**Background**

Schools and hobby courses teach distance sensing with loose sensors on a breadboard. Learners see numbers but no picture of the room. We need a desktop ultrasonic radar scanner: a sensing head that sweeps to and fro, and a colour display that plots its echoes. It is sold as a kit that the learner puts together.

We are a small electronics maker. There is no budget for moulds, and assembly is by hand.

**Goals**

- Sweep a half circle, 90° to each side of straight ahead, in as little as 3 s.
- Find objects from 20 mm to 3 m away.
- Show the plot on a colour screen of at least 2 inches diagonal. Its reader must stay out of the scanned half circle.
- Leave the mechanism and wiring in plain sight.
- Go together with small hand tools, with no soldering or gluing by the learner.

**Constraints**

- Volume: 2,000 kits a year. This is a cheap product, and cost matters in every choice.
- Size: within 185 mm front to back, 110 mm wide and 105 mm high, with the head sweeping.
- Mass: at most 180 g.
- Supply: 5 V through a USB type C socket, 0.75 W while scanning.
- Controller: schools must be able to plug in an Arduino Nano as a spare. It has two rows of 15 pins at 2.54 mm pitch, with the rows 15.24 mm apart.
- Handling: a thumb pushes with 30 N square on the middle of the frame above the screen, while the base is kept from sliding. The kit must neither tip nor break.
- A learner may stop the moving head by hand for a moment. Neither the hand nor the kit may be harmed.
- Use: indoors, on a dry desk.

---

**What the sweep and the echo ask for**

1. *Timing.* A half circle in 3 s is 60°/s. An echo from 3 m takes 6 m / 343 m/s = 17.5 ms, in which the head turns about 1°. It can therefore measure while it moves.

2. *Two transducers.* A burst of eight cycles at 40 kHz lasts 0.2 ms. A single transducer would be deaf to anything nearer than 343 × 0.0002 / 2 = 34 mm, even without ringing, and the brief asks for 20 mm. So one 16 mm can sends and another listens, 26.5 mm apart.

**Where the head, boards and screen stand**

3. *In line, screen at the rear.* The head sweeps a radius of 29.7 mm, set by the cans' outer rims.
   - Side by side, an 87 mm screen panel and a 59 mm sweep need 146 mm of width. The limit is 110.
   - With the head above the screen, the tilted panel (43 mm), the drive up to its horn (31 mm) and the head (49 mm) make 123 mm. The limit is 105.
   - In line, the order is head, controller, screen. The screen faces backward at 47° from the table, so its reader sits outside the half circle.

4. *Sensor height.* The cans' centres are 78.5 mm above the table. With the head straight ahead, their faces stand 5.9 mm beyond the base's front edge, so the base doesn't lie before them.

**Turning the head**

5. *Hobby servo of the 9 g class.* A small geared stepper with two 50 Ω windings on at 5 V takes 1 W, over the whole budget, and needs a homing switch. The servo knows its angle and runs from one signal wire.
   - Need: 20 g, all taken at 30 mm, is 1.8 × 10⁻⁵ kg m². Reaching 60°/s in 0.05 s takes about 0.0004 N m.
   - The servo gives 0.05 N m steadily and 500°/s unloaded, through 261:1 brass gears. Its end stops lie near 103°, beyond the 90° used.
   - The head's weight tips the output by at most 0.2 N × 21 mm = 4 N mm. The servo's own plain bearings take that, so I add none.
   - Its order limits it to 0.18 N m and 0.8 A at stall, on 5 V. Stalled, it pushes a hand at the head's rim with 0.18 / 0.030 = 6 N.
   - The last gear's teeth then carry 0.18 / 0.0046 = 39 N. With a form factor of 0.25, that is 39 / (3.7 × 0.4 × 0.25) = 105 MPa at their roots. Acetal teeth would strip, at about 65 MPa; brass yields above 200. The brass makes the servo a little dearer and 4 g heavier, at 13 g.

6. *Horn joint.* Two self-tapping screws 17 mm apart carry the stall torque, at 0.18 / 0.017 = 11 N each.

**A frame without moulds**

7. *Clear acrylic, 2.5 mm, laser cut.* Moulded frames need tools that we can't buy, and folded metal would hide the works. One sheet thickness serves all six plates. The sheet is gauged to ±0.15 mm. Slots are 2.8 mm wide, so the thickest sheet still has 0.15 mm of play.

8. *Tabs, screws and captive nuts.* Tabs locate the stand's plates, and M2 screws pull them onto nuts held in cross-shaped slots. The plates need no glue. Both side plates are the same piece. Their feet reach 20 mm ahead of the screws, because the 30 N push tips the stand about their front edge. It acts with 22 N forward, 76 mm above the base, and 20 N down, 7 mm behind that edge: 22 × 76 − 20 × 7 = 1532 N mm, or 1532 / (2 × 20) = 38 N on each screw. Feet of 10 mm would make it 87 N, with an estimated 85 MPa at the nut pockets' corners, above acrylic's 70 in tension. At 38 N it is 85 × 38 / 87 = 37 MPa. This leaves out the tightening: 0.035 N m pulls an M2 screw with about 0.035 / (0.2 × 0.002) = 88 N. If that strains the corners alike, they see 86 MPa.

9. *Sensor bracket in one piece.* Two plates would need another screwed corner in the moving head. One plate bent hot needs only a strip heater and a form. Spacers of 2 mm keep the cans' solder tails, 1.2 mm long, off it.

10. *Servo deck.* It stands on two 28 mm nylon standoffs, which leaves 10 mm between the servo and the base, so its lead can dip below the case. Pressing the horn on with 50 N would bend it: 50 × 46.6 / 4 = 583 N mm over 8.75 mm³ across the ear holes is 67 MPa, taken as simply supported. Acrylic breaks near 70 MPa in tension. The horn is therefore pressed on while the servo stands on the bench.

11. *Base and feet.* The line of the 30 N push meets the table within 1 mm of the front feet. The base's own weight, 0.4 N acting 49.5 mm behind them, keeps the kit down if the base stays flat: 0.4 × 49.5 = 20 N mm against 20 × 0.23 = 5 N mm. But the push bends the base with up to 20 × 79.5 = 1590 N mm, and how far that lifts the rear has to be worked out. A thumb a few millimetres higher lifts the rear a little, until the base's front edge, 20.5 mm ahead of the front feet, meets the table and stops it. The kit stands on eight screw heads, all 2 mm high. The two under the side plates are M2 cap heads, because M2 pan heads are only 1.3 mm high.

**Electronics that can be swapped**

12. *Four FR4 boards.* The core board plugs into a carrier on the Nano's rows and pin order, so a spare fits. A single board would be cheaper but couldn't take one. The sensor and display have boards of their own.

13. *Screen.* A 2.4 inch panel sits on 1 mm foam tape, which lifts it off its solder joints and leaves it 1 mm proud of the frame.

14. *Supply.* Scanning takes 0.15 A. A stalled servo adds 0.8 A at most, making 0.95 A, under the 1.1 A resettable fuse.

15. *Cables.*
   - The sensor's 4-way cable leaves close to the pan axis and hangs in a free loop with some 30 mm of slack.
   - The display's 8-way cable drops to the carrier's rear.
   - The servo lead leaves at the front, loops to the right and passes inside the right standoff.

**Making**

- Plates: laser cut from gauged sheet. The servo and screen windows have rounded corners, since acrylic cracks from sharp ones.
- Bracket: cut flat, then bent to a 2.5 mm inner radius.
- Boards: etched, populated and soldered by us. We also solder and tape the screen.
- Bought: servo and horn, transducers, screen, connectors, cables, nylon standoffs and spacers, screws and nuts.

**Assembly**

1. Bolt the display board behind its panel.
2. Stand the panel on one end, lay a nut in the upper slot and screw on a side plate. Repeat at the other end.
3. Turn the stand feet up, lay in two nuts, place the base on the tabs and drive the foot screws.
4. Fit the standoffs, then the carrier, then the core.
5. Lock the sensor's screws to its board with the tapped spacers. Screw the bracket to the horn, then the board to the bracket.
6. Bolt the servo under the deck. On the bench, centre it, press on the head and drive the horn screw through the bracket's hole.
7. Screw the deck to its standoffs, plug in the cables and try a full sweep.

Screws are driven lightly: 0.02 N m at the servo's ears, 0.035 N m for the other M2 and the tapping screws, 0.1 N m for M3. For service, the core pulls out by hand, and two screws and two plugs free the deck.

**Check against the brief**

| Target | Verdict |
|---|---|
| Half circle in 3 s | met: 60°/s needed, 500°/s unloaded |
| 20 mm to 3 m | to be tested |
| Screen, reader out of the scan | met: 2.4 inch, facing backward |
| Works in plain sight | met: clear plates, open frame |
| Hand tools, no solder or glue | met: screws, nuts and push fits only |
| 185 × 110 × 105 mm | met: 164.4 × 98 × 95.2, sweep and screw heads included |
| 180 g | not shown: 166 g by estimate, 14 g under; to be weighed |
| 5 V USB-C, 0.75 W | 5 V × 0.15 A = 0.75 W, no slack; to be measured |
| Nano as spare | met: same rows and pin order |
| 30 N on the screen frame | doesn't tip on a flat base with the thumb centred on the strip above the screen, but with little margin before the rear lifts, and the base's bending is still to be worked out; strength not shown, 37 MPa at the foot joint from the push and perhaps 86 from the tightening, against 70; to be worked out and tested |
| Head stopped by hand | not shown: 6 N on the hand, 105 MPa in brass teeth that yield above 200, both without the jolt; to be worked out and tested |
| Cheap, 2,000 a year | not costed; due before release |
| Indoors, dry desk | met: open boards need no seal there |

Weak spots, of which the first four stay open:

- The 30 N push pulls each foot screw with about 38 N. I estimate 37 MPa at the nut pockets' corners, about half of acrylic's strength in tension. Tightening may take them past it, so the foot screws and those at the panel's ends need a lower torque or the pockets rounded corners, and a new sum. This joint is tested first.
- The deck may crack if someone presses the horn on in place. With all 50 N on one ear I estimate 73 MPa, above acrylic's 70 in tension. The deck must be made longer front to back at the ears, or propped under the servo.
- The sum for the brass teeth leaves out the jolt of a sudden stop, so the head is to be stopped by hand in a test, once the jolt is worked out from the rotor's inertia, which counts 261² times at the head. The servo's stall torque, stall current and scanning current are to be measured on the first sample.
- A 0.5 A USB port can't feed a stalled servo, so the controller may reset. The kit must name a 1 A supply, or limit the servo's current.
- There is no switch. Pulling the plug stops the kit.

I won't release the kit until the foot joint and the gears have passed their tests, the deck is changed, the supply is settled, and the base's bending, range, mass, current and cost are known.

design.py (build123d, millimetres) builds the pieces and their assembly, and ends with product, the parts list, where each made piece names the folder of its shop programs. Its other words: bodies: what moves as one, the first standing still; joins: how the copies of a body hold; joints: a tree, each at 0 in the pose drawn; couples: gears, screws, belts and cables; cables: drawn only; order: each copy with the way it comes from, and how far; show: about six seconds of the product at work; in_place: wound, tied or threaded where it sits; yearly: how many are made in a year; spec: the ratings, loads, sizes and flows of such a product; turn: leaves its place by turning; drives: what moves each axis; tools: tool points with their payload. Part 1 of 2:

FILE: design.py
"""Desktop ultrasonic radar: a micro servo pans a ranging board, and a tilted screen at the rear plots the echoes."""
from math import acos, cos, degrees, pi, radians, sin, tan

from build123d import *


# Sheet, boards and fasteners
SHEET, SHEET_LIMIT = 2.5, 0.15  # every plate is extruded acrylic, bought and gauged to this limit each way
CORNER = 3
PLAY = 2 * SHEET_LIMIT  # of a tab in its slot: the thickest sheet still has 0.15
NUT_PLAY = 0.1  # across a captive nut's flats, so that its corners can't turn
SERVO_PLAY, SCREEN_PLAY = 0.4, 0.6  # in their windows
SERVO_WINDOW_R, SCREEN_WINDOW_R = 0.8, 1  # acrylic cracks from a sharp corner
M2_CUT, M3_CUT = 2.3, 3.4  # screw holes in acrylic
GAP = 0.2  # between the parts of a bought unit
LEAD_IN = 0.5
PCB = 1.6
M2, M2_PITCH, M2_HOLE, M2_HEAD, M2_HEAD_H = 2, 0.4, 2.2, 3.5, 1.3  # JIS B 1111 pan head
M3, M3_PITCH, M3_HOLE, M3_HEAD, M3_HEAD_H = 3, 0.5, 3.2, 5.5, 2  # JIS B 1111 pan head
NUT_FLATS, NUT_H = 4, 1.6  # ISO 4032 M2
TAPPER, TAPPER_L, TAPPER_HEAD, TAPPER_HEAD_H = 1.7, 6, 3.2, 1.4
CROSS_DEPTH, CROSS_WEB = 6.5, 2.8  # cross slot: its depth, and from the edge to the nut
STANDOFF_FLATS = 5.5
STANDOFF_THREAD = 10  # at each end, or right through a short one
SPACER_H = 2  # hexagonal and tapped through
FOOT_SCREW_L, CAP_HEAD, CAP_HEAD_H, CAP_KEY, CAP_KEY_DEPTH = 8, 3.8, 2, 1.5, 1.1  # ISO 4762 M2, whose head is as high as an M3 pan head

# Base; the kit stands on eight screw heads of one height: six under the standoffs, two under the side plates
BASE_W, BASE_L = 98, 140
BASE_Z = M3_HEAD_H
BASE_TOP = BASE_Z + SHEET

# Servo deck
DECK_W, DECK_Y = 55, 20.5
DECK_L = 36
EAR_SLOT = 4  # the ear holes are drawn out along the span, which eases the stress in their webs
DECK_HOLES, DECK_STANDOFF = 46.6, 28
DECK_Z = BASE_TOP + DECK_STANDOFF

# Side plates and display panel
PANEL_W, PANEL_H, TILT = 87, 59, 47
PANEL_Y, PANEL_Z = 123.5, 61.5
PANEL_TAB, PANEL_TAB_PITCH = 10, 42  # at the ends of the rails above and below the screen
POST_W, POST_Y = 20, 120
FOOT_FRONT = 20  # ahead of the screw, which eases its pull when a thumb pushes on the screen's frame
FOOT_TAB, FOOT_TAB_Y = 5, 6.5  # behind the screw, so that the base is whole where a push on the screen bends it
CHEEK_L, CHEEK_W = 65, 15  # the tilted head of a side plate
NECK_R, THROAT_R = 20, 1.5
PIN_RELIEF_W, PIN_RELIEF_H = 3, 21  # in the panel, for the socket's solder joints

# Servo of the SG90 class; heights from the underside of its ears, y from its output
CASE_L, CASE_W, CASE_R, CASE_WALL = 22.8, 12.2, 0.6, 0.9
CASE_UP, CASE_DOWN, CASE_SEAM, CASE_FRONT = 6.8, 15.9, 10.2, 6.1
CASE_MID = CASE_L / 2 - CASE_FRONT
EARS_L, EAR_T, EAR_HOLES, EAR_SLIT = 32.3, 2, 27.8, 1  # the M2 screws also take ears of 2.5
COLLAR_D, COLLAR_H, COLLAR_BORE, COLLAR_ROOF = 11.6, 4, 10, 1.5
DOME_D, DOME_BORE = 5.6, 4.3  # over the last pinion
SPLINE_D, SPLINE_ROOT, SPLINE_TEETH, SPLINE_H, SPLINE_TOP = 4.8, 4.4, 21, 2.8, 14
SPLINE_THREAD = 4.5
CASE_SCREW, CASE_SCREW_L, CASE_SCREW_HEAD, CASE_SCREW_SEAT, CASE_BOSS = 1, 19, 1.8, 0.8, 2.2
CASE_SCREW_IN = 1.2  # from the corners of one diagonal
CASE_SCREWS = [(side * (CASE_W / 2 - CASE_SCREW_IN), CASE_MID + side * (CASE_L / 2 - CASE_SCREW_IN)) for side in (-1, 1)]
STAGES = [(0.2, 9, 47), (0.25, 10, 38), (0.3, 8, 32), (0.4, 7, 23)]  # module, pinion, wheel: 261 to 1
WHEEL_Z = [(0.5, 1.5), (1.8, 2.9), (3.4, 5.1), (5.5, 9.2)]
PRESSURE_ANGLE, SHIFT, BACKLASH = 20, 0.4, 0.03
RUN, END_PLAY = 0.05, 0.05  # of a gear on its shaft
GEAR_HUB = 2.2
PIN_Y = STAGES[3][0] * (STAGES[3][1] + STAGES[3][2]) / 2
MOTOR_Y = PIN_Y + STAGES[0][0] * (STAGES[0][1] + STAGES[0][2]) / 2
GEAR_PIN, GEAR_PIN_Z = 1, (-2.4, 10.2)
STOP_R, STOP_W, STOP_H, STOP_ANGLE = 3.8, 1, 0.6, 103  # lug of the output gear and its groove in the cap
MOTOR_D, MOTOR_FLATS, MOTOR_L, MOTOR_NOSE, MOTOR_SHAFT = 10, 8, 12, 4, 1
ROTOR_D, ROTOR_L, MOTOR_END, AIR_GAP = 6, 6, 1.5, 0.2
POT_W, POT_H, POT_R, POT_TRACK, POT_SHAFT, POT_FLAT, POT_TOP = 9, 4.2, 3, 7, 1.2, 0.4, 8.5  # its wiper and shaft
DRIVER_W, DRIVER_L, DRIVER_T, DRIVER_Z = 7.4, 18.5, 0.8, -14.4  # the servo's own board
SERVO_WIRE = 1.2
LEAD_NOTCH_W, LEAD_NOTCH_H = 4.8, 1.8  # the notch in the cover, and what a tongue of the middle case leaves open of it
TONGUE_MARK, CAP_MARK, CAP_PANEL, MARK_DEPTH = 1, 3, (9, 6), 0.15  # shallow marks on the tongue and behind the collar
LEAD_Z = DRIVER_Z + DRIVER_T + SERVO_WIRE / 2
HORN_L, HORN_T, HORN_HUB, HORN_H, HORN_ROOT, HORN_TIP = 32, 1.4, 6.9, 3.7, 5.6, 3.8
HORN_WEB, HORN_SEAT_D, HORN_SEAT = 1.5, 4, 0.5  # over the spline, and the recess for its screw
HORN_HOLES, HORN_HOLE, HORN_SCREW_X, HORN_PILOT = (4.5, 6.5, 10.5, 12.5, 14.5), 1, 8.5, 1.3
AXIS_Y = DECK_Y - CASE_MID
SERVO_Z = DECK_Z - EAR_T
HORN_Z = SERVO_Z + SPLINE_TOP + HORN_WEB
PAN = 90
STALL = 0.18  # N m

# Sensor bracket, bent hot; y from the pan axis
BRACKET_W = 46
BRACKET_H, BRACKET_FRONT, BEND_R, BEND_K = 45, 7.5, 2.5, 0.38
FLANGE_W, FLANGE_REAR, HORN_ACCESS = 37, 11, 4.4
BRACKET_WINDOW_W, BRACKET_WINDOW_Z = 24, (-13.5, 8.5)  # from the height of the cans
BEND_Y = BEND_R + SHEET - BRACKET_FRONT
BEND_ARC = pi / 2 * (BEND_R + BEND_K * SHEET)
TAPER = (BRACKET_W - FLANGE_W) / 2  # 45 degrees in the flat

# Sensor board, from the middle between the cans; its parts face the bracket
SENSOR_W, SENSOR_UP, SENSOR_DOWN, SENSOR_CLIP = 45, 12.5, 13.5, 4
BROW_W, EAR_ANGLE, BOARD_R = 28, 30, 1
SENSOR_HOLES = (41, 17)
SENSOR_RISE = 32.5  # above the horn
SENSOR_HEADER_Y, SENSOR_SOCKET_Y = -8.5, -3.8
CAN_PITCH, CAN_D, CAN_H, CAN_MOUTH, CAN_WALL, CAN_EDGE = 26.5, 16, 10, 13.2, 0.4, 0.6
CAN_PINS, CAN_PIN, CAN_HOLE, CAN_FLOOR = 10, 0.8, 1.1, 2
MESH_PITCH, MESH_WIRE, MESH_T = 0.8, 0.2, 0.2
CONE_D, CONE_H, CONE_T = 7, 2.4, 0.2
PIEZO_D, PIEZO_T, PIEZO_SEAT, PIEZO_Z, PIEZO_LEAD = 7, 0.6, 4.4, 5, 0.2

# Carrier and core boards
CARRIER_W, CARRIER_L, CARRIER_Y, CARRIER_R = 47.5, 35, 71.3, 2
CARRIER_HOLES, CARRIER_STANDOFF = (40.5, 28), 13
CARRIER_PH, CARRIER_SERVO = (-8, -13.3), (4, -13.5)
CARRIER_XH = (0, 13)
CORE_W, CORE_WAYS = 46.5, 15
CORE_L, CORE_ROWS = 18, 15.24  # rows and pin order of the Arduino Nano, so that one serves as a spare

# Display board and 2.4 inch screen
DISPLAY_W, DISPLAY_H, DISPLAY_R = 70.5, 42, 2
DISPLAY_HOLES = (66, 37.5)
DISPLAY_XH = (32, 0)
SCREEN_W, SCREEN_H, SCREEN_T, SCREEN_R, SCREEN_RIM, TRAY_T, GLASS_T = 60.3, 42.7, 2.5, 0.5, 0.8, 0.2, 1.1
TRAY_WALLS = [(-25.5, -15.5), (-12, 18.5), (22, 29)]
TRAY_WALL_H, TRAY_CLIPS, TRAY_CLIP_W, TRAY_CLIP_H = 2.2, (-19.7, 2.8, 15.5), 3.5, 0.8
TAPE_T = 1  # foam tape lifts the screen off its solder joints, and proud of the panel
TAPE_L, TAPE_W, TAPE_PITCH = 55, 10, 30
FLEX_X, FLEX_WAYS, FLEX_PITCH, FLEX_PAD = -14, 10, 1, 3
FLEX_T, FLEX_BOND, FLEX_NOTCH = 0.15, 1.5, 3.5
FLEX_W = (FLEX_WAYS + 1) * FLEX_PITCH
FOLD_R = (TAPE_T + SCREEN_T - GLASS_T) / 2
FOLD_X = FOLD_R - SCREEN_W / 2
FILM_W, FILM_T = 15, 0.05  # leaves 0.8 over the flex for solder

# Connectors
PITCH, PIN, PIN_HOLE, PIN_TAIL, PIN_OUT = 2.54, 0.64, 1, 2.8, 6  # 2.54 mm pin headers
STRIP_H, SERVO_PLUG_H = 8.5, 14
GRIP, EASE = 0.04, 0.3  # what a contact spring gives on its pin, and the lead-in of plugs and small bores
ANGLED_BACK, ANGLED_REACH = 1.5, 8.4
PH = dict(ways=4, pitch=2, length=9.9, front=2.8, back=1.7, height=6, wall=0.5, floor=1.3, mated=8, pin=0.5, hole=0.75)  # JST PH
XH = dict(ways=8, pitch=2.5, length=22.4, front=3.4, back=2.35, height=7, wall=0.8, floor=2, mated=9.8, pin=0.64, hole=0.95)  # JST XH
HEADER_JOINT, SOCKET_JOINT, SOLDER_H = 2, 1.6, 0.8  # the solder on the face of the sensor board
RIBBON_WIRE, PIN_SHORT = 1.4, 1  # the pins end this far inside their shroud
SHROUD_SLIT, PLUG_WALL = 0.7, 0.6  # down the ends of a shroud, and beside the chambers of a plug
USB_W, USB_L, USB_H, USB_WALL, USB_DEPTH, USB_TONGUE = 8.94, 7.3, 3.16, 0.3, 6.2, (6.7, 0.7, 4.5)  # USB type C, mouth 8.34 x 2.56
USB_X = CORE_W / 2 + 1.2 - USB_L / 2
USB_LEGS, USB_LEG_Y, USB_SLOT, USB_PEG = [(-3.13, 1.7), (1.05, 1.2)], 4.32, 0.6, (-2.6, 2.89, 0.65)

UP = (Align.CENTER, Align.CENTER, Align.MIN)
DOWN = (Align.CENTER, Align.CENTER, Align.MAX)


def row(ways, pitch):
    return [(k - (ways - 1) / 2) * pitch for k in range(ways)]


def corners(size):
    return [(x, y) for y in row(2, size[1]) for x in row(2, size[0])]


# Acrylic plates

def tab(width):
    """Stands out from an edge on the x axis toward -y, with a lead-in."""
    with BuildSketch(mode=Mode.PRIVATE) as sketch:
        Rectangle(width, SHEET, align=(Align.CENTER, Align.MAX))
        chamfer(sketch.vertices().group_by(Axis.Y)[0], LEAD_IN)
    return sketch.sketch


def cross_slot():
    """Takes an M2 screw and its captive nut, from an edge on the x axis toward +y."""
    with BuildSketch(mode=Mode.PRIVATE) as sketch:
        Rectangle(M2_CUT, CROSS_DEPTH, align=(Align.CENTER, Align.MIN))
        with Locations((0, CROSS_WEB)):
            Rectangle(NUT_FLATS + NUT_PLAY, NUT_H + PLAY, align=(Align.CENTER, Align.MIN))
    return sketch.sketch


def make_base_plate():
    with BuildPart() as base:
        with BuildSketch():
            RectangleRounded(BASE_W, BASE_L, CORNER, align=(Align.CENTER, Align.MIN))
            with Locations(*DECK_POSTS, *CARRIER_POSTS):
                Circle(M3_CUT / 2, mode=Mode.SUBTRACT)
            with Locations(*SIDE_FEET):
                Circle(M2_CUT / 2, mode=Mode.SUBTRACT)
                with Locations((0, FOOT_TAB_Y)):
                    Rectangle(SHEET + PLAY, FOOT_TAB + PLAY, mode=Mode.SUBTRACT)
        extrude(amount=SHEET)
    return base.part


def make_side_plate():
    """x runs to the rear and y up, from the foot's screw."""
    rear, high = PANEL_Y - POST_Y, PANEL_Z - BASE_TOP
    cheek = Location((rear, high), -TILT)
    underside = [high - CHEEK_W / 2 / cos(radians(TILT)) - (x - rear) * tan(radians(TILT)) for x in row(2, POST_W)]
    neck, throat = Vector(-POST_W / 2, underside[0]), Vector(POST_W / 2, underside[1])
    with BuildPart() as side:
        with BuildSketch() as outline:
            Polygon((-FOOT_FRONT, 0), (POST_W / 2, 0), throat + (0, CORNER), neck + (0, CORNER), align=None)
            with Locations(cheek):
                RectangleRounded(CHEEK_L, CHEEK_W, CORNER)
            fillet(outline.vertices().sort_by_distance(neck)[0], NECK_R)
            fillet(outline.vertices().sort_by_distance(throat)[0], THROAT_R)
            with Locations((FOOT_TAB_Y, 0)):
                add(tab(FOOT_TAB))
            add(cross_slot(), mode=Mode.SUBTRACT)
            with Locations(cheek):
                Circle(M2_CUT / 2, mode=Mode.SUBTRACT)
                with GridLocations(PANEL_TAB_PITCH, 0, 2, 1):
                    Rectangle(PANEL_TAB + PLAY, SHEET + PLAY, mode=Mode.SUBTRACT)
        extrude(amount=SHEET)
    return side.part


def make_display_panel():
    """z runs from the screen's face to the back."""
    with BuildPart() as panel:
        with BuildSketch():
            RectangleRounded(PANEL_W, PANEL_H, CORNER)
            with Locations(Location((PANEL_W / 2, 0), 90), Location((-PANEL_W / 2, 0), -90)):
                with GridLocations(PANEL_TAB_PITCH, 0, 2, 1):
                    add(tab(PANEL_TAB))
                add(cross_slot(), mode=Mode.SUBTRACT)
            RectangleRounded(SCREEN_W + SCREEN_PLAY, SCREEN_H + SCREEN_PLAY, SCREEN_WINDOW_R, mode=Mode.SUBTRACT)
            with Locations((DISPLAY_XH[0] - PIN_RELIEF_W / 2, DISPLAY_XH[1])):
                RectangleRounded(2 * PIN_RELIEF_W, PIN_RELIEF_H, BOARD_R, mode=Mode.SUBTRACT)
            with Locations(*corners(DISPLAY_HOLES)):
                Circle(M2_CUT / 2, mode=Mode.SUBTRACT)
        extrude(amount=SHEET)
    return panel.part


def make_servo_deck():
    with BuildPart() as deck:
        with BuildSketch():
            RectangleRounded(DECK_W, DECK_L, CORNER)
            RectangleRounded(CASE_W + SERVO_PLAY, CASE_L + SERVO_PLAY, SERVO_WINDOW_R, mode=Mode.SUBTRACT)  # window for a 9 g micro servo
            with GridLocations(0, EAR_HOLES, 1, 2):
                SlotOverall(EAR_SLOT, M2_HOLE, mode=Mode.SUBTRACT)
            with GridLocations(DECK_HOLES, 0, 2, 1):
                Circle(M3_CUT / 2, mode=Mode.SUBTRACT)
        extrude(amount=SHEET)
    return deck.part


def bracket_flange():
    """What lies on the horn, behind the bend."""
    with BuildSketch(mode=Mode.PRIVATE) as flange:
        with Locations((0, BEND_Y)):
            Rectangle(FLANGE_W, FLANGE_REAR - BEND_Y, align=(Align.CENTER, Align.MIN))
        fillet(flange.vertices().group_by(Axis.Y)[-1], CORNER)
        Circle(HORN_ACCESS / 2, mode=Mode.SUBTRACT)
        with GridLocations(2 * HORN_SCREW_X, 0, 2, 1):
            Circle(M2 / 2, mode=Mode.SUBTRACT)
    return flange.sketch


def bracket_upright():
    """What stands above the bend; y is the height above the horn."""
    with BuildSketch(mode=Mode.PRIVATE) as upright:
        with Locations((0, BEND_R + SHEET)):
            Rectangle(BRACKET_W, BRACKET_H - BEND_R - SHEET, align=(Align.CENTER, Align.MIN))
        fillet(upright.vertices().group_by(Axis.Y)[-1], CORNER)
        with Locations((0, SENSOR_RISE)):
            with Locations(*corners(SENSOR_HOLES)):
                Circle(M2_CUT / 2, mode=Mode.SUBTRACT)
            with Locations((0, BRACKET_WINDOW_Z[0])):
                RectangleRounded(BRACKET_WINDOW_W, BRACKET_WINDOW_Z[1] - BRACKET_WINDOW_Z[0], BOARD_R, align=(Align.CENTER, Align.MIN), mode=Mode.SUBTRACT)
    return upright.sketch


def make_sensor_bracket():
    bend_axis = Axis((0, BEND_Y, BEND_R + SHEET), (1, 0, 0))
    start = Plane((0, -BRACKET_FRONT + SHEET / 2, BEND_R + SHEET), x_dir=(1, 0, 0), z_dir=(0, 0, -1))
    with BuildPart() as bracket:
        with BuildSketch(start):
            Rectangle(BRACKET_W, SHEET)
        revolve(axis=bend_axis, revolution_arc=90)
        for side in (-1, 1):  # the edges run in along the bend, to the flange's width
            sections = []
            for part in (0, 0.25, 0.5, 0.75, 1):
                turn = Pos(bend_axis.position) * Rot(90 * part * TAPER / BEND_ARC, 0, 0) * Pos(-bend_axis.position)
                with BuildSketch(turn * start.location, mode=Mode.PRIVATE) as section:
                    with Locations((side * (BRACKET_W / 2 + TAPER * (1 - part)), 0)):
                        Rectangle(2 * TAPER, SHEET + 1)
                sections.append(section.sketch.face())
            loft(sections, mode=Mode.SUBTRACT)
            revolve(sections[-1], axis=bend_axis, revolution_arc=90, mode=Mode.SUBTRACT)
        with BuildSketch():
            add(bracket_flange())
        extrude(amount=SHEET)
        with BuildSketch(Plane.XZ.offset(BRACKET_FRONT)):
            add(bracket_upright())
        extrude(amount=-SHEET)
    return bracket.part


# Circuit boards, bare; their parts stand on +z

def sensor_outline():
    half, tip = SENSOR_W / 2, SENSOR_UP + (SENSOR_W - BROW_W) / 2 * tan(radians(EAR_ANGLE))
    right = [(half - SENSOR_CLIP, -SENSOR_DOWN), (half, SENSOR_CLIP - SENSOR_DOWN), (half, tip), (BROW_W / 2, SENSOR_UP)]
    with BuildSketch(mode=Mode.PRIVATE) as outline:
        Polygon(*right, *[(-x, y) for x, y in reversed(right)], align=None)
        fillet(outline.vertices(), BOARD_R)
    return outline.sketch


def make_sensor_board():
    with BuildPart() as board:
        with BuildSketch():
            add(sensor_outline())
        extrude(amount=PCB)
        with Locations(*corners(SENSOR_HOLES)):
            Hole(M2_HOLE / 2)
        with Locations(*corners((CAN_PITCH, CAN_PINS))):
            Hole(CAN_HOLE / 2)
        with Locations(*[(x, SENSOR_HEADER_Y) for x in row(PH["ways"], PITCH)]):
            Hole(PIN_HOLE / 2)
        with Locations(*[(x, SENSOR_SOCKET_Y) for x in row(PH["ways"], PH["pitch"])]):
            Hole(PH["hole"] / 2)
    return board.part


def make_carrier_board():
    with BuildPart() as board:
        with BuildSketch():
            RectangleRounded(CARRIER_W, CARRIER_L, CARRIER_R)
        extrude(amount=PCB)
        with Locations(*corners(CARRIER_HOLES)):
            Hole(M3_HOLE / 2)
        with GridLocations(PITCH, CORE_ROWS, CORE_WAYS, 2):
            Hole(PIN_HOLE / 2)
        with Locations(CARRIER_SERVO), GridLocations(PITCH, 0, 3, 1):
            Hole(PIN_HOLE / 2)
        for at, kind in ((CARRIER_PH, PH), (CARRIER_XH, XH)):
            with Locations(at), GridLocations(kind["pitch"], 0, kind["ways"], 1):
                Hole(kind["hole"] / 2)
    return board.part


def make_core_board():
    with BuildPart() as board:
        with BuildSketch():
            RectangleRounded(CORE_W, CORE_L, BOARD_R)
            for x, length in USB_LEGS:
                with Locations((USB_X + x, 0)), GridLocations(0, 2 * USB_LEG_Y, 1, 2):
                    SlotOverall(length, USB_SLOT, mode=Mode.SUBTRACT)
        extrude(amount=PCB)
        with GridLocations(PITCH, CORE_ROWS, CORE_WAYS, 2):
            Hole(PIN_HOLE / 2)
        with Locations((USB_X + USB_PEG[0], 0)), GridLocations(0, 2 * USB_PEG[1], 1, 2):
            Hole(USB_PEG[2] / 2)
    return board.part


def make_display_board():
    with BuildPart() as board:
        with BuildSketch():
            RectangleRounded(DISPLAY_W, DISPLAY_H, DISPLAY_R)
        extrude(amount=PCB)
        with Locations(*corners(DISPLAY_HOLES)):
            Hole(M2_HOLE / 2)
        with Locations(DISPLAY_XH), GridLocations(0, XH["pitch"], 1, XH["ways"]):
            Hole(XH["hole"] / 2)
    return board.part


# The servo, bought whole

def case_section(wall=0):
    with BuildSketch(mode=Mode.PRIVATE) as section:
        with Locations((0, CASE_MID)):
            RectangleRounded(CASE_W - 2 * wall, CASE_L - 2 * wall, CASE_R)
        if wall:
            with Locations(*CASE_SCREWS):
                Circle(CASE_BOSS / 2, mode=Mode.SUBTRACT)
    return section.sketch


def make_servo_cap():
    top = CASE_UP + COLLAR_H
    with BuildPart() as cap:
        with BuildSketch():
            add(case_section())
        extrude(amount=CASE_UP)
        with BuildSketch():
            with Locations((0, CASE_MID)):
                RectangleRounded(CASE_W, EARS_L, CASE_R)
                with GridLocations(0, EAR_HOLES, 1, 2):
                    Circle(M2_HOLE / 2, mode=Mode.SUBTRACT)
                with GridLocations(0, EARS_L, 1, 2):
                    Rectangle(EAR_SLIT, EARS_L - EAR_HOLES, mode=Mode.SUBTRACT)
        extrude(amount=EAR_T)
        with BuildSketch(Plane.XY.offset(CASE_UP)):
            Circle(COLLAR_D / 2)
            with Locations((0, PIN_Y)):
                Circle(DOME_D / 2)
        extrude(amount=COLLAR_H)
        chamfer(cap.edges().group_by(Axis.Z)[-1], 0.2)
        with BuildSketch(Plane.XY.offset(CASE_UP)):
            with Locations((0, CASE_L - CASE_FRONT - CASE_SCREW_IN)):
                RectangleRounded(*CAP_PANEL, CASE_R, align=(Align.CENTER, Align.MAX))
            with Locations((0, MOTOR_Y)):
                Circle(CAP_MARK / 2, mode=Mode.SUBTRACT)
        extrude(amount=-MARK_DEPTH, mode=Mode.SUBTRACT)
        with BuildSketch():
            add(case_section(CASE_WALL))
        extrude(amount=CASE_UP - CASE_WALL, mode=Mode.SUBTRACT)
        with BuildSketch():
            Circle(COLLAR_BORE / 2)
            with Locations((0, PIN_Y)):
                Circle(DOME_BORE / 2)
        extrude(amount=top - COLLAR_ROOF, mode=Mode.SUBTRACT)
        with BuildSketch(Plane.XY.offset(top - COLLAR_ROOF)):
            with BuildLine():
                sweep_of_lug = CenterArc((0, 0), STOP_R, -90 - STOP_ANGLE, 2 * STOP_ANGLE)
            SlotArc(sweep_of_lug, STOP_W + GAP)
        extrude(amount=STOP_H, mode=Mode.SUBTRACT)
        Hole(SPLINE_D / 2 + RUN)  # the output's plain bearing
        with Locations((0, PIN_Y)):
            Cylinder(GEAR_PIN / 2, GEAR_PIN_Z[1], align=UP, mode=Mode.SUBTRACT)
        with Locations(*CASE_SCREWS):
            Cylinder(CASE_SCREW / 2, CASE_UP - 2 * CASE_WALL, align=UP, mode=Mode.SUBTRACT)
    return cap.part


def make_servo_body():
    with BuildPart() as body:
        with BuildSketch():
            add(case_section())
        extrude(amount=-CASE_SEAM)
        chamfer(body.edges().group_by(Axis.Z)[0], 0.15)
        with BuildSketch(Plane.XY.offset(-CASE_WALL)):
            add(case_section(CASE_WALL))
        extrude(amount=-CASE_SEAM, mode=Mode.SUBTRACT)
        tongue_top, tongue_foot = LEAD_IN - CASE_SEAM, LEAD_Z + LEAD_NOTCH_H / 2
        with BuildSketch(Plane.XZ.offset(CASE_FRONT)), Locations((0, tongue_foot)):
            Rectangle(LEAD_NOTCH_W - GAP, tongue_top - tongue_foot, align=(Align.CENTER, Align.MIN))
        extrude(amount=-CASE_WALL)
        with BuildSketch(Plane.XZ.offset(CASE_FRONT)), Locations((0, (tongue_foot - CASE_SEAM) / 2)):
            Circle(TONGUE_MARK / 2)
        extrude(amount=-MARK_DEPTH, mode=Mode.SUBTRACT)
        with Locations((0, PIN_Y)):
            Cylinder(CASE_BOSS / 2, CASE_WALL - GEAR_PIN_Z[0], align=DOWN)
            Cylinder(GEAR_PIN / 2, -GEAR_PIN_Z[0], align=DOWN, mode=Mode.SUBTRACT)
        Hole(POT_SHAFT / 2 + RUN)
        with Locations((0, MOTOR_Y)):
            Hole(MOTOR_NOSE / 2)
        with Locations(*CASE_SCREWS):
            Hole(CASE_SCREW / 2 + RUN)
    return body.part


def make_servo_cover():
    with BuildPart() as cover:
        with BuildSketch(Plane.XY.offset(-CASE_DOWN)):
            add(case_section())
        extrude(amount=CASE_DOWN - CASE_SEAM)
        chamfer(cover.edges().group_by(Axis.Z)[0], 0.2)
        with BuildSketch(Plane.XY.offset(CASE_WALL - CASE_DOWN)):
            add(case_section(CASE_WALL))
        extrude(amount=CASE_DOWN, mode=Mode.SUBTRACT)
        with Locations(*[(x, y, -CASE_DOWN) for x, y in CASE_SCREWS]):
            Hole(CASE_SCREW / 2 + RUN)
        seat_r = CASE_SCREW_HEAD / 2 + RUN
        with BuildSketch(Plane.XY.offset(-CASE_DOWN)):  # the screws' seats lie open at the corners
            with Locations(*[(side * CASE_W / 2, CASE_MID + side * CASE_L / 2) for side in (-1, 1)]):
                RectangleRounded(2 * (CASE_SCREW_IN + seat_r), 2 * (CASE_SCREW_IN + seat_r), seat_r)
        extrude(amount=CASE_SCREW_SEAT, mode=Mode.SUBTRACT)
        with Locations((0, -CASE_FRONT, LEAD_Z - LEAD_NOTCH_H / 2)):  # where the lead comes out
            Box(LEAD_NOTCH_W, 3 * CASE_WALL, CASE_DOWN, align=UP, mode=Mode.SUBTRACT)
    return cover.part


def teeth(module, count, shift, toward):
    """An involute spur gear with a tooth at the angle toward."""
    pitch_r, angle = module * count / 2, radians(PRESSURE_ANGLE)
    base_r, root_r, tip_r = pitch_r * cos(angle), pitch_r + module * (shift - 1.25), pitch_r + module * (shift + 0.95)
    half = (module * (pi / 2 + 2 * shift * tan(angle)) - BACKLASH / 2) / (2 * pitch_r) + tan(angle) - angle

    def flank(r, side):
        roll = acos(min(base_r / r, 1))
        return Vector(r, 0).rotate(Axis.Z, side * degrees(half - tan(roll) + roll))

    low = max(base_r, root_r)
    with BuildSketch(mode=Mode.PRIVATE) as tooth:
        with BuildLine():
            for side in (-1, 1):
                ThreePointArc(*[flank(r, side) for r in (low, (low + tip_r) / 2, tip_r)])
            Line(flank(tip_r, -1), flank(tip_r, 1))
            Polyline(flank(low, -1), flank(low, -1) * 0.5, flank(low, 1) * 0.5, flank(low, 1))
        make_face()
    with BuildSketch(mode=Mode.PRIVATE) as gear:
        Circle(root_r)
        with PolarLocations(0, count, toward):
            add(tooth.sketch)
    return gear.sketch


def pinion(stage, toward):
    return teeth(STAGES[stage][0], STAGES[stage][1], SHIFT, toward + 180 / STAGES[stage][1])


def wheel(stage, toward):
    return teeth(STAGES[stage][0], STAGES[stage][2], -SHIFT, toward)


def compound_gear(stage, wheel_toward, pinion_toward, foot, top, shaft):
    """The wheel of one stage under the pinion of the next, free on its shaft."""
    low, high = WHEEL_Z[stage]
    with BuildPart() as gear:
        with BuildSketch(Plane.XY.offset(low)):
            add(wheel(stage, wheel_toward))
        extrude(amount=high - low)
        with BuildSketch(Plane.XY.offset(high)):
            add(pinion(stage + 1, pinion_toward))
        extrude(amount=top - high)
        with Locations((0, 0, low)):
            Cylinder(GEAR_HUB / 2, low - foot - END_PLAY, align=DOWN)
        Hole((shaft + RUN) / 2)
    return gear.part


def make_first_gear():
    return compound_gear(0, 90, -90, 0, WHEEL_Z[2][0] - GAP, GEAR_PIN)


def make_second_gear():
    return compound_gear(1, 90, 90, 0, WHEEL_Z[3][0] - GAP, POT_SHAFT)


def make_third_gear():
    return compound_gear(2, -90, -90, WHEEL_Z[2][0] - GAP, WHEEL_Z[3][1], GEAR_PIN)


def spline():
    """The 21-tooth spline of a micro servo."""
    with BuildSketch(mode=Mode.PRIVATE) as section:
        Polygon(*[Vector((SPLINE_ROOT if k % 2 else SPLINE_D) / 2, 0).rotate(Axis.Z, 90 + 180 * k / SPLINE_TEETH) for k in range(2 * SPLINE_TEETH)], align=None)
    return section.sketch


def make_output_gear():
    low, high = WHEEL_Z[3]
    with BuildPart() as gear:
        with BuildSketch(Plane.XY.offset(low)):
            add(wheel(3, 90))
        extrude(amount=high - low)
        with Locations((0, 0, low)):
            Cylinder(GEAR_HUB / 2, GAP - END_PLAY, align=DOWN)
        with Locations((0, 0, high)):
            Cylinder(SPLINE_D / 2, SPLINE_TOP - SPLINE_H - high, align=UP)
        with Locations((0, -STOP_R, low)):
            Cylinder(STOP_W / 2, high - low + STOP_H, align=UP)
        with BuildSketch(Plane.XY.offset(SPLINE_TOP)):
            add(spline())
        extrude(amount=-SPLINE_H)
        with Locations((0, 0, SPLINE_TOP)):
            Hole(M2 / 2, SPLINE_THREAD)
        add(make_pot_wiper(), mode=Mode.SUBTRACT)
    return gear.part


def make_motor_pinion():
    with BuildPart() as gear:
        with BuildSketch(Plane.XY.offset(WHEEL_Z[0][0] - GAP)):
            add(pinion(0, -90))
            Circle(MOTOR_SHAFT / 2, mode=Mode.SUBTRACT)
        extrude(amount=WHEEL_Z[1][0] - WHEEL_Z[0][0] + GAP)
    return gear.part


def make_gear_pin():
    with BuildPart() as pin:
        with Locations((0, 0, GEAR_PIN_Z[0])):
            Cylinder(GEAR_PIN / 2, GEAR_PIN_Z[1] - GEAR_PIN_Z[0], align=UP)
    return pin.part


def make_servo_motor():
    """Can, magnets and brush holder; its two tags stand on the servo's board."""
    foot = -CASE_WALL - MOTOR_L
    with BuildPart() as motor:
        with BuildSketch(Plane.XY.offset(foot)):
            Circle(MOTOR_D / 2)
            Rectangle(MOTOR_D + 1, MOTOR_FLATS, mode=Mode.INTERSECT)
        extrude(amount=MOTOR_L)
        Cylinder(MOTOR_NOSE / 2, CASE_WALL, align=DOWN)
        with Locations((0, 0, foot + MOTOR_END)):
            Cylinder(ROTOR_D / 2 + AIR_GAP, MOTOR_L - 2 * MOTOR_END, align=UP, mode=Mode.SUBTRACT)
        Hole((MOTOR_SHAFT + RUN) / 2)
        with Locations((0, 0, foot)), GridLocations(ROTOR_D, 0, 2, 1):
            Box(0.3, 1.2, foot - DRIVER_Z - DRIVER_T, align=DOWN)
    return motor.part


def make_servo_rotor():
    """Shaft, three wound poles and commutator."""
    foot, top = -CASE_WALL - MOTOR_L, -CASE_WALL - MOTOR_END - END_PLAY
    with BuildPart() as rotor:
        with BuildSketch(Plane.XY.offset(top)):
            Circle(ROTOR_D / 2)
            with PolarLocations(ROTOR_D / 2, 3):
                Rectangle(ROTOR_D / 2, 0.8, mode=Mode.SUBTRACT)
        extrude(amount=-ROTOR_L)
        with Locations((0, 0, top - ROTOR_L)):
            Cylinder(MOTOR_SHAFT, MOTOR_L - 2 * MOTOR_END - ROTOR_L - 2 * END_PLAY, align=DOWN)
        with Locations((0, 0, foot)):
            Cylinder(MOTOR_SHAFT / 2, WHEEL_Z[1][0] - foot, align=UP)
    return rotor.part


def make_potentiometer():
    foot = -CASE_WALL - POT_H
    with BuildPart() as pot:
        with BuildSketch(Plane.XY.offset(foot)):
            RectangleRounded(POT_W, POT_W, POT_R)
        extrude(amount=POT_H)
        with Locations((0, 0, -CASE_WALL)):
            Hole(POT_TRACK / 2, POT_H / 2)
        with Locations((0, POT_W / 2 - 1, foot)), GridLocations(2, 0, 3, 1):  # its three legs
            Box(0.6, 0.3, foot - DRIVER_Z - DRIVER_T, align=DOWN)
    return pot.part


def make_pot_wiper():
    """The wiper's disc and its shaft, whose flat keys into the output gear."""
    with BuildPart() as wiper:
        with Locations((0, 0, -CASE_WALL - END_PLAY)):
            Cylinder((POT_TRACK - RUN) / 2, POT_H / 2 - 2 * END_PLAY, align=DOWN)
            Cylinder(POT_SHAFT / 2, POT_TOP + CASE_WALL + END_PLAY, align=UP)
        with Locations((POT_FLAT, 0, WHEEL_Z[3][0])):
            Box(POT_SHAFT, POT_SHAFT, POT_TOP, align=(Align.MIN, Align.CENTER, Align.MIN), mode=Mode.SUBTRACT)
    return wiper.part


def make_servo_driver():
    with BuildPart() as board:
        with Locations((0, CASE_MID, DRIVER_Z)):
            Box(DRIVER_W, DRIVER_L, DRIVER_T, align=UP)
        with Locations((0, 0.8, DRIVER_Z + DRIVER_T)):  # the control and bridge chip
            Box(4.9, 3.9, 1.5, align=UP)
    return board.part


def make_case_screw():
    return pan_screw(CASE_SCREW, CASE_SCREW_L, CASE_SCREW_HEAD, CASE_SCREW_SEAT - 0.1)


def make_horn():
    """Its top face lies on z = 0."""
    tip = (HORN_L - HORN_TIP) / 2
    with BuildPart() as horn:
        with BuildSketch():
            Polygon((-tip, -HORN_TIP / 2), (0, -HORN_ROOT / 2), (tip, -HORN_TIP / 2), (tip, HORN_TIP / 2), (0, HORN_ROOT / 2), (-tip, HORN_TIP / 2), align=None)
            with GridLocations(2 * tip, 0, 2, 1):
                Circle(HORN_TIP / 2)
        extrude(amount=-HORN_T)
        Cylinder(HORN_HUB / 2, HORN_H, align=DOWN)
        chamfer(horn.edges().group_by(Axis.Z)[0], EASE)
        with BuildSketch(Plane.XY.offset(-HORN_WEB)):
            add(spline())
        extrude(amount=-HORN_H, mode=Mode.SUBTRACT)
        with Locations((0, 0, -HORN_H)):
            Cone(SPLINE_D / 2 + EASE, SPLINE_D / 2 - EASE, 2 * EASE, align=UP, mode=Mode.SUBTRACT)
        CounterBoreHole(M2_HOLE / 2, HORN_SEAT_D / 2, HORN_SEAT)
        with Locations(*[(side * x, 0) for side in (-1, 1) for x in HORN_HOLES]):
            Hole(HORN_HOLE / 2)
        with GridLocations(2 * HORN_SCREW_X, 0, 2, 1):
            Hole(HORN_PILOT / 2)
    return horn.part


# A 40 kHz transducer, bought whole; it stands on z = 0

def make_transducer_can():
    with BuildPart() as can:
        Cylinder(CAN_D / 2, CAN_H, align=UP)
        fillet(can.edges().group_by(Axis.Z)[-1], CAN_EDGE)
        Cylinder(CAN_D / 2 - CAN_WALL, CAN_H - CAN_WALL, align=UP, mode=Mode.SUBTRACT)
        Hole(CAN_MOUTH / 2)
    return can.part


def make_transducer_base():
    """Floor, liner, and the ring that bears the piezo disc at its node."""
    with BuildPart() as base:
        Cylinder(CAN_D / 2 - CAN_WALL, CAN_H - CAN_WALL - MESH_T, align=UP)
        with Locations((0, 0, CAN_FLOOR)):
            Cylinder(CAN_MOUTH / 2, CAN_H, align=UP, mode=Mode.SUBTRACT)
            Cylinder(PIEZO_SEAT / 2, PIEZO_Z - CAN_FLOOR, align=UP)
            Cylinder(PIEZO_SEAT / 2 - CAN_WALL, PIEZO_Z, align=UP, mode=Mode.SUBTRACT)
        with GridLocations(0, CAN_PINS, 1, 2):
            Hole(CAN_PIN / 2)
    return base.part


def make_transducer_pins():
    with BuildPart() as pins:
        with Locations((0, 0, -PIN_TAIL)), GridLocations(0, CAN_PINS, 1, 2):
            Cylinder(CAN_PIN / 2, PIN_TAIL + PIEZO_Z, align=UP)
        with Locations((0, 0, PIEZO_Z)), GridLocations(0, (CAN_PINS + PIEZO_D - 1) / 2, 1, 2):  # fine leads to the disc
            Box(PIEZO_LEAD, (CAN_PINS - PIEZO_D + 1) / 2, PIEZO_LEAD, align=DOWN)
    return pins.part


def make_transducer_element():
    with BuildPart() as element:
        with Locations((0, 0, PIEZO_Z)):
            Cylinder(PIEZO_D / 2, PIEZO_T, align=UP)
    return element.part


def make_transducer_cone():
    foot = PIEZO_Z + PIEZO_T
    with BuildPart() as cone:
        with BuildSketch(Plane.XZ):
            Polygon((0, foot), (0.6, foot), (CONE_D / 2, foot + CONE_H - CONE_T), (CONE_D / 2, foot + CONE_H), (0.6, foot + 2 * CONE_T), (0, foot + 2 * CONE_T), align=None)
        revolve(axis=Axis.Z)
    return cone.part


def make_transducer_mesh():
    lines = row(int(CAN_MOUTH / MESH_PITCH) + 2, MESH_PITCH)
    with BuildPart() as mesh:
        with BuildSketch(Plane.XY.offset(CAN_H - CAN_WALL)):
            Circle(CAN_D / 2 - CAN_WALL)
            with Locations(Rot(0, 0, 45)), Locations(*[(x, y) for x in lines for y in lines if Vector(x, y).length < CAN_MOUTH / 2]):
                Rectangle(MESH_PITCH - MESH_WIRE, MESH_PITCH - MESH_WIRE, mode=Mode.SUBTRACT)
        extrude(amount=-MESH_T)
    return mesh.part


# The screen, bought whole; the board's face is z = 0 and the glass looks toward -z

def flex_notch():
    """Room for the flex's fold, in the end of the tray and the backlight."""
    with BuildPart(mode=Mode.PRIVATE) as notch:
        with Locations((-SCREEN_W / 2, 0)):
            Box(2 * FLEX_NOTCH, FLEX_W + 2 * GAP, 2 * FOLD_R, align=DOWN)
    return notch.part


def make_screen_tray():
    with BuildPart() as tray:
        with BuildSketch(Plane.XY.offset(-TAPE_T)):
            RectangleRounded(SCREEN_W, SCREEN_H, SCREEN_R)
        extrude(amount=-TRAY_T)
        for side in (-1, 1):
            with BuildSketch(Plane.XZ.offset(side * SCREEN_H / 2)) as walls:
                for left, right in TRAY_WALLS:
                    with Locations((left, -TAPE_T)):
                        Rectangle(right - left, TRAY_WALL_H, align=(Align.MIN, Align.MAX))
                fillet(walls.vertices().group_by(Axis.Y)[0], SCREEN_R)
            extrude(amount=-side * TRAY_T)
        with Locations(*[(x, 0, -TAPE_T - TRAY_T) for x in TRAY_CLIPS]):
            Box(TRAY_CLIP_W, SCREEN_H, TRAY_CLIP_H, align=DOWN, mode=Mode.SUBTRACT)
        add(flex_notch(), mode=Mode.SUBTRACT)
    return tray.part


def make_screen_glass():
    with BuildPart() as glass:
        with Locations((0, 0, -TAPE_T - SCREEN_T)):
            Box(SCREEN_W - 2 * SCREEN_RIM, SCREEN_H - 2 * SCREEN_RIM, GLASS_T, align=UP)
    return glass.part


def make_screen_backlight():
    with BuildPart() as light:
        with BuildSketch(Plane.XY.offset(-TAPE_T)):
            RectangleRounded(SCREEN_W, SCREEN_H, SCREEN_R)
        extrude(amount=-SCREEN_T)
        add(make_screen_tray(), mode=Mode.SUBTRACT)
        add(make_screen_glass(), mode=Mode.SUBTRACT)
        add(flex_notch(), mode=Mode.SUBTRACT)
    return light.part


def make_screen_flex():
    """From the glass round the fold, and along the board to its pads."""
    with BuildPart() as flex:
        with BuildSketch(Plane.XZ):
            with Locations((FOLD_X, -FOLD_R)):
                Circle(FOLD_R)
                Circle(FOLD_R - FLEX_T, mode=Mode.SUBTRACT)
                Rectangle(2 * FOLD_R, 3 * FOLD_R, align=(Align.MIN, Align.CENTER), mode=Mode.SUBTRACT)
            with Locations((FOLD_X, 0)):
                Rectangle(FLEX_X + FLEX_PAD / 2 - FOLD_X, FLEX_T, align=(Align.MIN, Align.MAX))
            with Locations((FOLD_X, -2 * FOLD_R)):
                Rectangle(FLEX_BOND, FLEX_T, align=(Align.MIN, Align.MIN))
        extrude(amount=FLEX_W / 2, both=True)
    return flex.part


def make_screen_film():
    """Insulates the tray's back over the solder joints."""
    with BuildPart() as film:
        with Locations((FLEX_X, 0, -TAPE_T)):
            Box(FILM_W, FILM_W, FILM_T, align=UP)
    return film.part


def make_screen_tape():
    with BuildPart() as tape:
        Box(TAPE_L, TAPE_W, TAPE_T, align=DOWN)
    return tape.part


# Connectors, bought; the board's face is z = 0 and the pins lie along x

def square_pins(ways, pitch, side, low, high):
    with BuildPart(mode=Mode.PRIVATE) as pins:
        with Locations((0, 0, low)), GridLocations(pitch, 0, ways, 1):
            Box(side, side, high - low, align=UP)
    return pins.part


def header_bar(ways):
    with BuildPart(mode=Mode.PRIVATE) as bar:
        with BuildSketch():
            Rectangle(ways * PITCH, PITCH)
            with GridLocations(PITCH, PITCH, ways + 1, 2):
                Rectangle(0.5, 0.5, rotation=45, mode=Mode.SUBTRACT)
            with GridLocations(PITCH, 0, ways, 1):
                Rectangle(PIN, PIN, mode=Mode.SUBTRACT)
        extrude(amount=PITCH)
    return bar.part


def make_core_header():
    return header_bar(CORE_WAYS)


def make_core_pins():
    return square_pins(CORE_WAYS, PITCH, PIN, -PIN_TAIL, PITCH + PIN_OUT)


def make_servo_header():
    return header_bar(3)


def make_servo_pins():
    return square_pins(3, PITCH, PIN, -PIN_TAIL, PITCH + PIN_OUT)


def make_angled_header():
    return header_bar(PH["ways"])


def make_angled_pins():
    with BuildPart() as pins:
        add(square_pins(PH["ways"], PITCH, PIN, -PIN_TAIL, (PITCH + PIN) / 2))
        with Locations((0, 0, PITCH / 2)), GridLocations(PITCH, 0, PH["ways"], 1):
            Box(PIN, ANGLED_REACH, PIN, align=(Align.CENTER, Align.MAX, Align.CENTER))
    return pins.part


def make_core_socket():
    with BuildPart() as strip:
        Box(CORE_WAYS * PITCH, PITCH, STRIP_H, align=UP)
        add(square_pins(CORE_WAYS, PITCH, PIN - GRIP, 0, STRIP_H), mode=Mode.SUBTRACT)
        with BuildSketch(Plane.XY.offset(STRIP_H)):
            with GridLocations(PITCH, 0, CORE_WAYS, 1):
                Rectangle(2 * PIN, 2 * PIN)
        extrude(amount=-EASE, taper=45, mode=Mode.SUBTRACT)
    return strip.part


def make_socket_tails():
    return square_pins(CORE_WAYS, PITCH, PIN, -PIN_TAIL, STRIP_H - PIN_OUT)


def make_servo_plug():
    with BuildPart() as plug:
        Box(3 * PITCH, PITCH, SERVO_PLUG_H, align=UP)
        chamfer(plug.edges().filter_by(Axis.Z).group_by(Axis.Y)[0], LEAD_IN)  # the bevels mark its way round
        add(square_pins(3, PITCH, PIN - GRIP, 0, PIN_OUT), mode=Mode.SUBTRACT)
        add(square_pins(3, PITCH, SERVO_WIRE + 2 * GAP, PIN_OUT, SERVO_PLUG_H), mode=Mode.SUBTRACT)
    return plug.part


def jst_pins(kind, grip=0):
    return square_pins(kind["ways"], kind["pitch"], kind["pin"] - grip, -PIN_TAIL, kind["height"] - PIN_SHORT)


def jst_plug_section(kind, play):
    """The shroud's pocket, with two keyways through its back wall."""
    with BuildSketch(mode=Mode.PRIVATE) as section:
        with Locations((0, (kind["back"] - kind["front"]) / 2)):
            Rectangle(kind["length"] - 2 * kind["wall"] - play, kind["front"] + kind["back"] - 2 * kind["wall"] - play)
        with GridLocations((kind["ways"] - 1) * kind["pitch"], 0, 2, 1):
            Rectangle(1.2 - play, kind["back"], align=(Align.CENTER, Align.MIN))
    return section.sketch


def jst_socket(kind):
    with BuildPart() as socket:
        with Locations((0, (kind["back"] - kind["front"]) / 2)):
            Box(kind["length"], kind["front"] + kind["back"], kind["height"], align=UP)
        with BuildSketch(Plane.XY.offset(kind["floor"])):
            add(jst_plug_section(kind, 0))
        extrude(amount=kind["height"], mode=Mode.SUBTRACT)
        with Locations((0, kind["wall"] - kind["front"], kind["height"] / 2)):
            Box(kind["length"], SHROUD_SLIT, kind["height"], align=(Align.CENTER, Align.MIN, Align.MIN), mode=Mode.SUBTRACT)
        add(jst_pins(kind), mode=Mode.SUBTRACT)
    return socket.part


def jst_plug(kind):
    with BuildPart() as plug:
        with BuildSketch(Plane.XY.offset(kind["floor"])):
            add(jst_plug_section(kind, 0.1))
        extrude(amount=kind["mated"] - kind["floor"])
        chamfer(plug.edges().group_by(Axis.Z)[0], EASE)
        with Locations((0, (kind["back"] - kind["front"]) / 2, kind["mated"])):  # the grip
            Box(kind["length"], kind["front"] + kind["back"] - 2 * kind["wall"], 0.9, align=DOWN)
        add(jst_pins(kind, GRIP), mode=Mode.SUBTRACT)
        chamber = RIBBON_WIRE + GAP
        with BuildSketch(Plane.XY.offset(kind["height"] - PIN_SHORT)):  # a chamber for each crimp
            with Locations((0, chamber / 2)), GridLocations(kind["pitch"], 0, kind["ways"], 1):
                Rectangle(chamber, chamber / 2 + kind["front"] - kind["wall"] - PLUG_WALL, align=(Align.CENTER, Align.MAX))
        extrude(amount=kind["mated"], mode=Mode.SUBTRACT)
    return plug.part


def make_ph_socket():
    return jst_socket(PH)


def make_ph_pins():
    return jst_pins(PH)


def make_ph_plug():
    return jst_plug(PH)


def make_xh_socket():
    return jst_socket(XH)


def make_xh_pins():
    return jst_pins(XH)


def make_xh_plug():
    return jst_plug(XH)


def solder_joint(foot, pin):
    with BuildPart() as joint:
        Cone(foot / 2, 0.8 * pin, SOLDER_H, align=UP)
        Box(pin, pin, SOLDER_H, align=UP, mode=Mode.SUBTRACT)
    return joint.part


def make_header_joint():
    return solder_joint(HEADER_JOINT, PIN)


def make_socket_joint():
    return solder_joint(SOCKET_JOINT, PH["pin"])


def make_usb_socket():
    """Its mouth opens toward +x."""
    mouth = Plane.YZ.offset(USB_L / 2)
    with BuildPart() as socket:
        with BuildSketch(mouth), Locations((0, USB_H / 2)):
            SlotOverall(USB_W, USB_H)
        extrude(amount=-USB_L)
        for x, length in USB_LEGS:
            with Locations((x, 0, -1)), GridLocations(0, 2 * USB_LEG_Y, 1, 2):
                Box(length - USB_SLOT, USB_WALL - 0.1, 1 + USB_H / 2, align=UP)
        with Locations((USB_PEG[0], 0)), GridLocations(0, 2 * USB_PEG[1], 1, 2):
            Cylinder(USB_PEG[2] / 2 - RUN, USB_SLOT, align=DOWN)
        with BuildSketch(mouth), Locations((0, USB_H / 2)):
            SlotOverall(USB_W - 2 * USB_WALL, USB_H - 2 * USB_WALL)
        extrude(amount=-USB_DEPTH, mode=Mode.SUBTRACT)
        with BuildSketch(mouth.offset(-USB_DEPTH)), Locations((0, USB_H / 2)):
            Rectangle(*USB_TONGUE[:2])
        extrude(amount=USB_TONGUE[2])
    return socket.part


# Fasteners, bought

def pan_screw(d, length, head, high, point=0):
    """With a cross recess; point is the length of a tapping screw's tip."""
    tip = (0.1 * d, point) if point else (0.38 * d, 0.12 * d)
    with BuildPart() as screw:
        with BuildSketch(Plane.XZ):
            with BuildLine():
                Polyline((head / 4, high), (0, high), (0, -length), (tip[0], -length), (d / 2, tip[1] - length), (d / 2, 0), (head / 2, 0), (head / 2, 0.35 * high))
                ThreePointArc((head / 2, 0.35 * high), (0.42 * head, 0.78 * high), (head / 4, high))
            make_face()
        revolve(axis=Axis.Z)
        for plane in (Plane.XZ, Plane.YZ):
            with BuildSketch(plane):
                Polygon((-0.1 * head, 0.15 * high), (0.1 * head, 0.15 * high), (0.32 * head, 1.1 * high), (-0.32 * head, 1.1 * high), align=None)
            extrude(amount=0.07 * head, both=True, mode=Mode.SUBTRACT)
    return screw.part


def make_m2_screw(length):
    return pan_screw(M2, length, M2_HEAD, M2_HEAD_H)


def make_m3_screw(length):
    return pan_screw(M3, length, M3_HEAD, M3_HEAD_H)


def make_foot_screw():
    with BuildPart() as screw:
        Cylinder(CAP_HEAD / 2, CAP_HEAD_H, align=UP)
        chamfer(screw.edges().group_by(Axis.Z)[-1], 0.1 * M2)
        Cylinder(M2 / 2, FOOT_SCREW_L, align=DOWN)
        chamfer(screw.edges().group_by(Axis.Z)[0], 0.12 * M2)
        with BuildSketch(Plane.XY.offset(CAP_HEAD_H)):
            RegularPolygon(CAP_KEY / 2, 6, major_radius=False)
        extrude(amount=-CAP_KEY_DEPTH, mode=Mode.SUBTRACT)
    return screw.part


def make_tapping_screw():
    return pan_screw(TAPPER, TAPPER_L, TAPPER_HEAD, TAPPER_HEAD_H, 0.8 * TAPPER)

def make_nut():
    with BuildPart() as nut:
        with BuildSketch(Plane.XZ):
            Polygon((M2 / 2, 0), (NUT_FLATS / 2, 0), (NUT_FLATS / 2 + 0.4, 0.3), (NUT_FLATS / 2 + 0.4, NUT_H - 0.3), (NUT_FLATS / 2, NUT_H), (M2 / 2, NUT_H), align=None)
        revolve(axis=Axis.Z)
        with BuildSketch():
            RegularPolygon(NUT_FLATS / 2, 6, major_radius=False)
        extrude(amount=NUT_H, mode=Mode.INTERSECT)
    return nut.part


def make_standoff(length):
    with BuildPart() as standoff:
        with BuildSketch():
            RegularPolygon(STANDOFF_FLATS / 2, 6, major_radius=False)
        extrude(amount=length)
        for z, align in ((0, UP), (length, DOWN)):
            with Locations((0, 0, z)):
                Cylinder(M3 / 2, min(STANDOFF_THREAD, length / 2), align=align, mode=Mode.SUBTRACT)
        mouths = standoff.edges().filter_by(GeomType.CIRCLE).group_by(Axis.Z)
        chamfer(mouths[0] + mouths[-1], EASE)
    return standoff.part


def make_spacer():
    with BuildPart() as spacer:
        with BuildSketch():
            RegularPolygon(NUT_FLATS / 2, 6, major_radius=False, rotation=30)
        extrude(amount=SPACER_H)
        Hole(M2 / 2)
        chamfer(spacer.edges().filter_by(GeomType.CIRCLE), M2_PITCH / 2)
    return spacer.part


# Where things stand
DECK_POSTS = [(x, DECK_Y) for x in row(2, DECK_HOLES)]
CARRIER_POSTS = [(x, CARRIER_Y + y) for x, y in corners(CARRIER_HOLES)]
SIDE_FEET = [(x, POST_Y) for x in row(2, PANEL_W + SHEET)]
FLIP = Rot(180, 0, 0)
SCREEN_WAY = Vector(0, sin(radians(TILT)), cos(radians(TILT)))
AT_SERVO = Pos(0, AXIS_Y, SERVO_Z)
AT_GEAR_PIN, AT_MOTOR = AT_SERVO * Pos(0, PIN_Y), AT_SERVO * Pos(0, MOTOR_Y)
AT_HORN = Pos(0, AXIS_Y, HORN_Z)
AT_SENSOR = Plane((0, AXIS_Y - BRACKET_FRONT - SPACER_H - PCB, HORN_Z + SENSOR_RISE), x_dir=(-1, 0, 0), z_dir=(0, 1, 0)).location
AT_CANS = [AT_SENSOR * Pos(-x, 0) * FLIP for x in row(2, CAN_PITCH)]  # the left one sends, the right one listens
AT_ANGLED = AT_SENSOR * Pos(0, SENSOR_HEADER_Y, PCB)
AT_CARRIER = Pos(0, CARRIER_Y, BASE_TOP + CARRIER_STANDOFF)
AT_STRIPS = [AT_CARRIER * Pos(0, y, PCB) for y in row(2, CORE_ROWS)]
AT_SERVO_HEADER = AT_CARRIER * Pos(*CARRIER_SERVO, PCB)
AT_CORE = AT_CARRIER * Pos(0, 0, PCB + STRIP_H + PITCH)
AT_CORE_HEADERS = [AT_CORE * Pos(0, y) * FLIP for y in row(2, CORE_ROWS)]
AT_PANEL = Plane(Vector(0, PANEL_Y, PANEL_Z) + SCREEN_WAY * SHEET / 2, x_dir=(1, 0, 0), z_dir=-SCREEN_WAY).location
AT_DISPLAY = AT_PANEL * Pos(0, 0, SHEET)
AT_PH = [AT_CARRIER * Pos(*CARRIER_PH, PCB), AT_SENSOR * Pos(0, SENSOR_SOCKET_Y, PCB) * Rot(0, 0, 180)]
AT_XH = [AT_CARRIER * Pos(*CARRIER_XH, PCB) * Rot(0, 0, 180), AT_DISPLAY * Pos(*DISPLAY_XH, PCB) * Rot(0, 0, 90)]
AT_FOOT_SCREWS = [Pos(x, y, BASE_Z) * FLIP for x, y in SIDE_FEET]
AT_PANEL_SCREWS = [AT_PANEL * Pos(side * (PANEL_W / 2 + SHEET), 0, SHEET / 2) * Rot(0, 90 * side, 0) for side in (-1, 1)]
AT_EAR_SCREWS = [Pos(0, DECK_Y + y, DECK_Z + SHEET) for y in row(2, EAR_HOLES)]
AT_SENSOR_SCREWS = [AT_SENSOR * Pos(x, y) * FLIP for x, y in corners(SENSOR_HOLES)]
AT_DISPLAY_SCREWS = [AT_PANEL * Pos(x, y) * FLIP for x, y in corners(DISPLAY_HOLES)]


def nut_on(screw, grip):
    return screw * Pos(0, 0, -grip - NUT_H)


if __name__ == "__main__":
    side_plate, nut, spacer, tapping_screw, case_screw = make_side_plate(), make_nut(), make_spacer(), make_tapping_screw(), make_case_screw()
    deck_standoff, board_standoff = make_standoff(DECK_STANDOFF), make_standoff(CARRIER_STANDOFF)
    m3x10, m3x8, m2x10, m2x8, m2x6, m2x5 = make_m3_screw(10), make_m3_screw(8), make_m2_screw(10), make_m2_screw(8), make_m2_screw(6), make_m2_screw(5)
    foot_screw, screen_tape = make_foot_screw(), make_screen_tape()
    can, can_base, can_pins = make_transducer_can(), make_transducer_base(), make_transducer_pins()
    element, cone, mesh = make_transducer_element(), make_transducer_cone(), make_transducer_mesh()
    core_socket, socket_tails, core_header, core_pins = make_core_socket(), make_socket_tails(), make_core_header(), make_core_pins()
    ph_socket, ph_pins, ph_plug = make_ph_socket(), make_ph_pins(), make_ph_plug()
    xh_socket, xh_pins, xh_plug = make_xh_socket(), make_xh_pins(), make_xh_plug()
    header_joint, socket_joint = make_header_joint(), make_socket_joint()
    assembly = Compound(children=[
        Pos(0, 0, BASE_Z) * make_base_plate(),  # Base plate-1
        *[Plane((x - SHEET / 2, y, BASE_TOP), x_dir=(0, 1, 0), z_dir=(1, 0, 0)).location * side_plate for x, y in SIDE_FEET],  # Side plate
        AT_PANEL * make_display_panel(),  # Display panel-1
        Pos(0, DECK_Y, DECK_Z) * make_servo_deck(),  # Servo deck-1
        AT_HORN * make_sensor_bracket(),  # Sensor bracket-1
        *[Pos(x, y, BASE_TOP) * deck_standoff for x, y in DECK_POSTS],  # Deck standoff
        *[Pos(x, y, BASE_TOP) * Rot(0, 0, 30) * board_standoff for x, y in CARRIER_POSTS],  # Board standoff
        AT_SERVO * make_servo_cap(),  # Servo cap-1
        AT_SERVO * make_servo_body(),  # Servo case-1
        AT_SERVO * make_servo_cover(),  # Servo cover-1
        *[AT_SERVO * Pos(x, y, CASE_SCREW_SEAT - CASE_DOWN) * FLIP * case_screw for x, y in CASE_SCREWS],  # Servo case screw
        AT_SERVO * make_servo_driver(),  # Servo driver-1
        AT_SERVO * make_potentiometer(),  # Potentiometer-1
        AT_SERVO * make_pot_wiper(),  # Potentiometer wiper-1
        AT_MOTOR * make_servo_motor(),  # Servo motor-1
        AT_MOTOR * make_servo_rotor(),  # Servo rotor-1
        AT_MOTOR * make_motor_pinion(),  # Motor pinion-1
        AT_GEAR_PIN * make_gear_pin(),  # Gear pin-1
        AT_GEAR_PIN * make_first_gear(),  # First gear-1
        AT_SERVO * make_second_gear(),  # Second gear-1
        AT_GEAR_PIN * make_third_gear(),  # Third gear-1
        AT_SERVO * make_output_gear(),  # Output gear-1
        AT_HORN * make_horn(),  # Horn-1
        AT_SENSOR * make_sensor_board(),  # Sensor board-1
        *[at * can for at in AT_CANS],  # Transducer can
        *[at * can_base for at in AT_CANS],  # Transducer base
        *[at * can_pins for at in AT_CANS],  # Transducer pins
        *[at * element for at in AT_CANS],  # Transducer element
        *[at * cone for at in AT_CANS],  # Transducer cone
        *[at * mesh for at in AT_CANS],  # Transducer mesh
        AT_ANGLED * Pos(0, -ANGLED_BACK, PITCH / 2) * Rot(90, 0, 0) * make_angled_header(),  # Angled header-1
        AT_ANGLED * make_angled_pins(),  # Angled pins-1
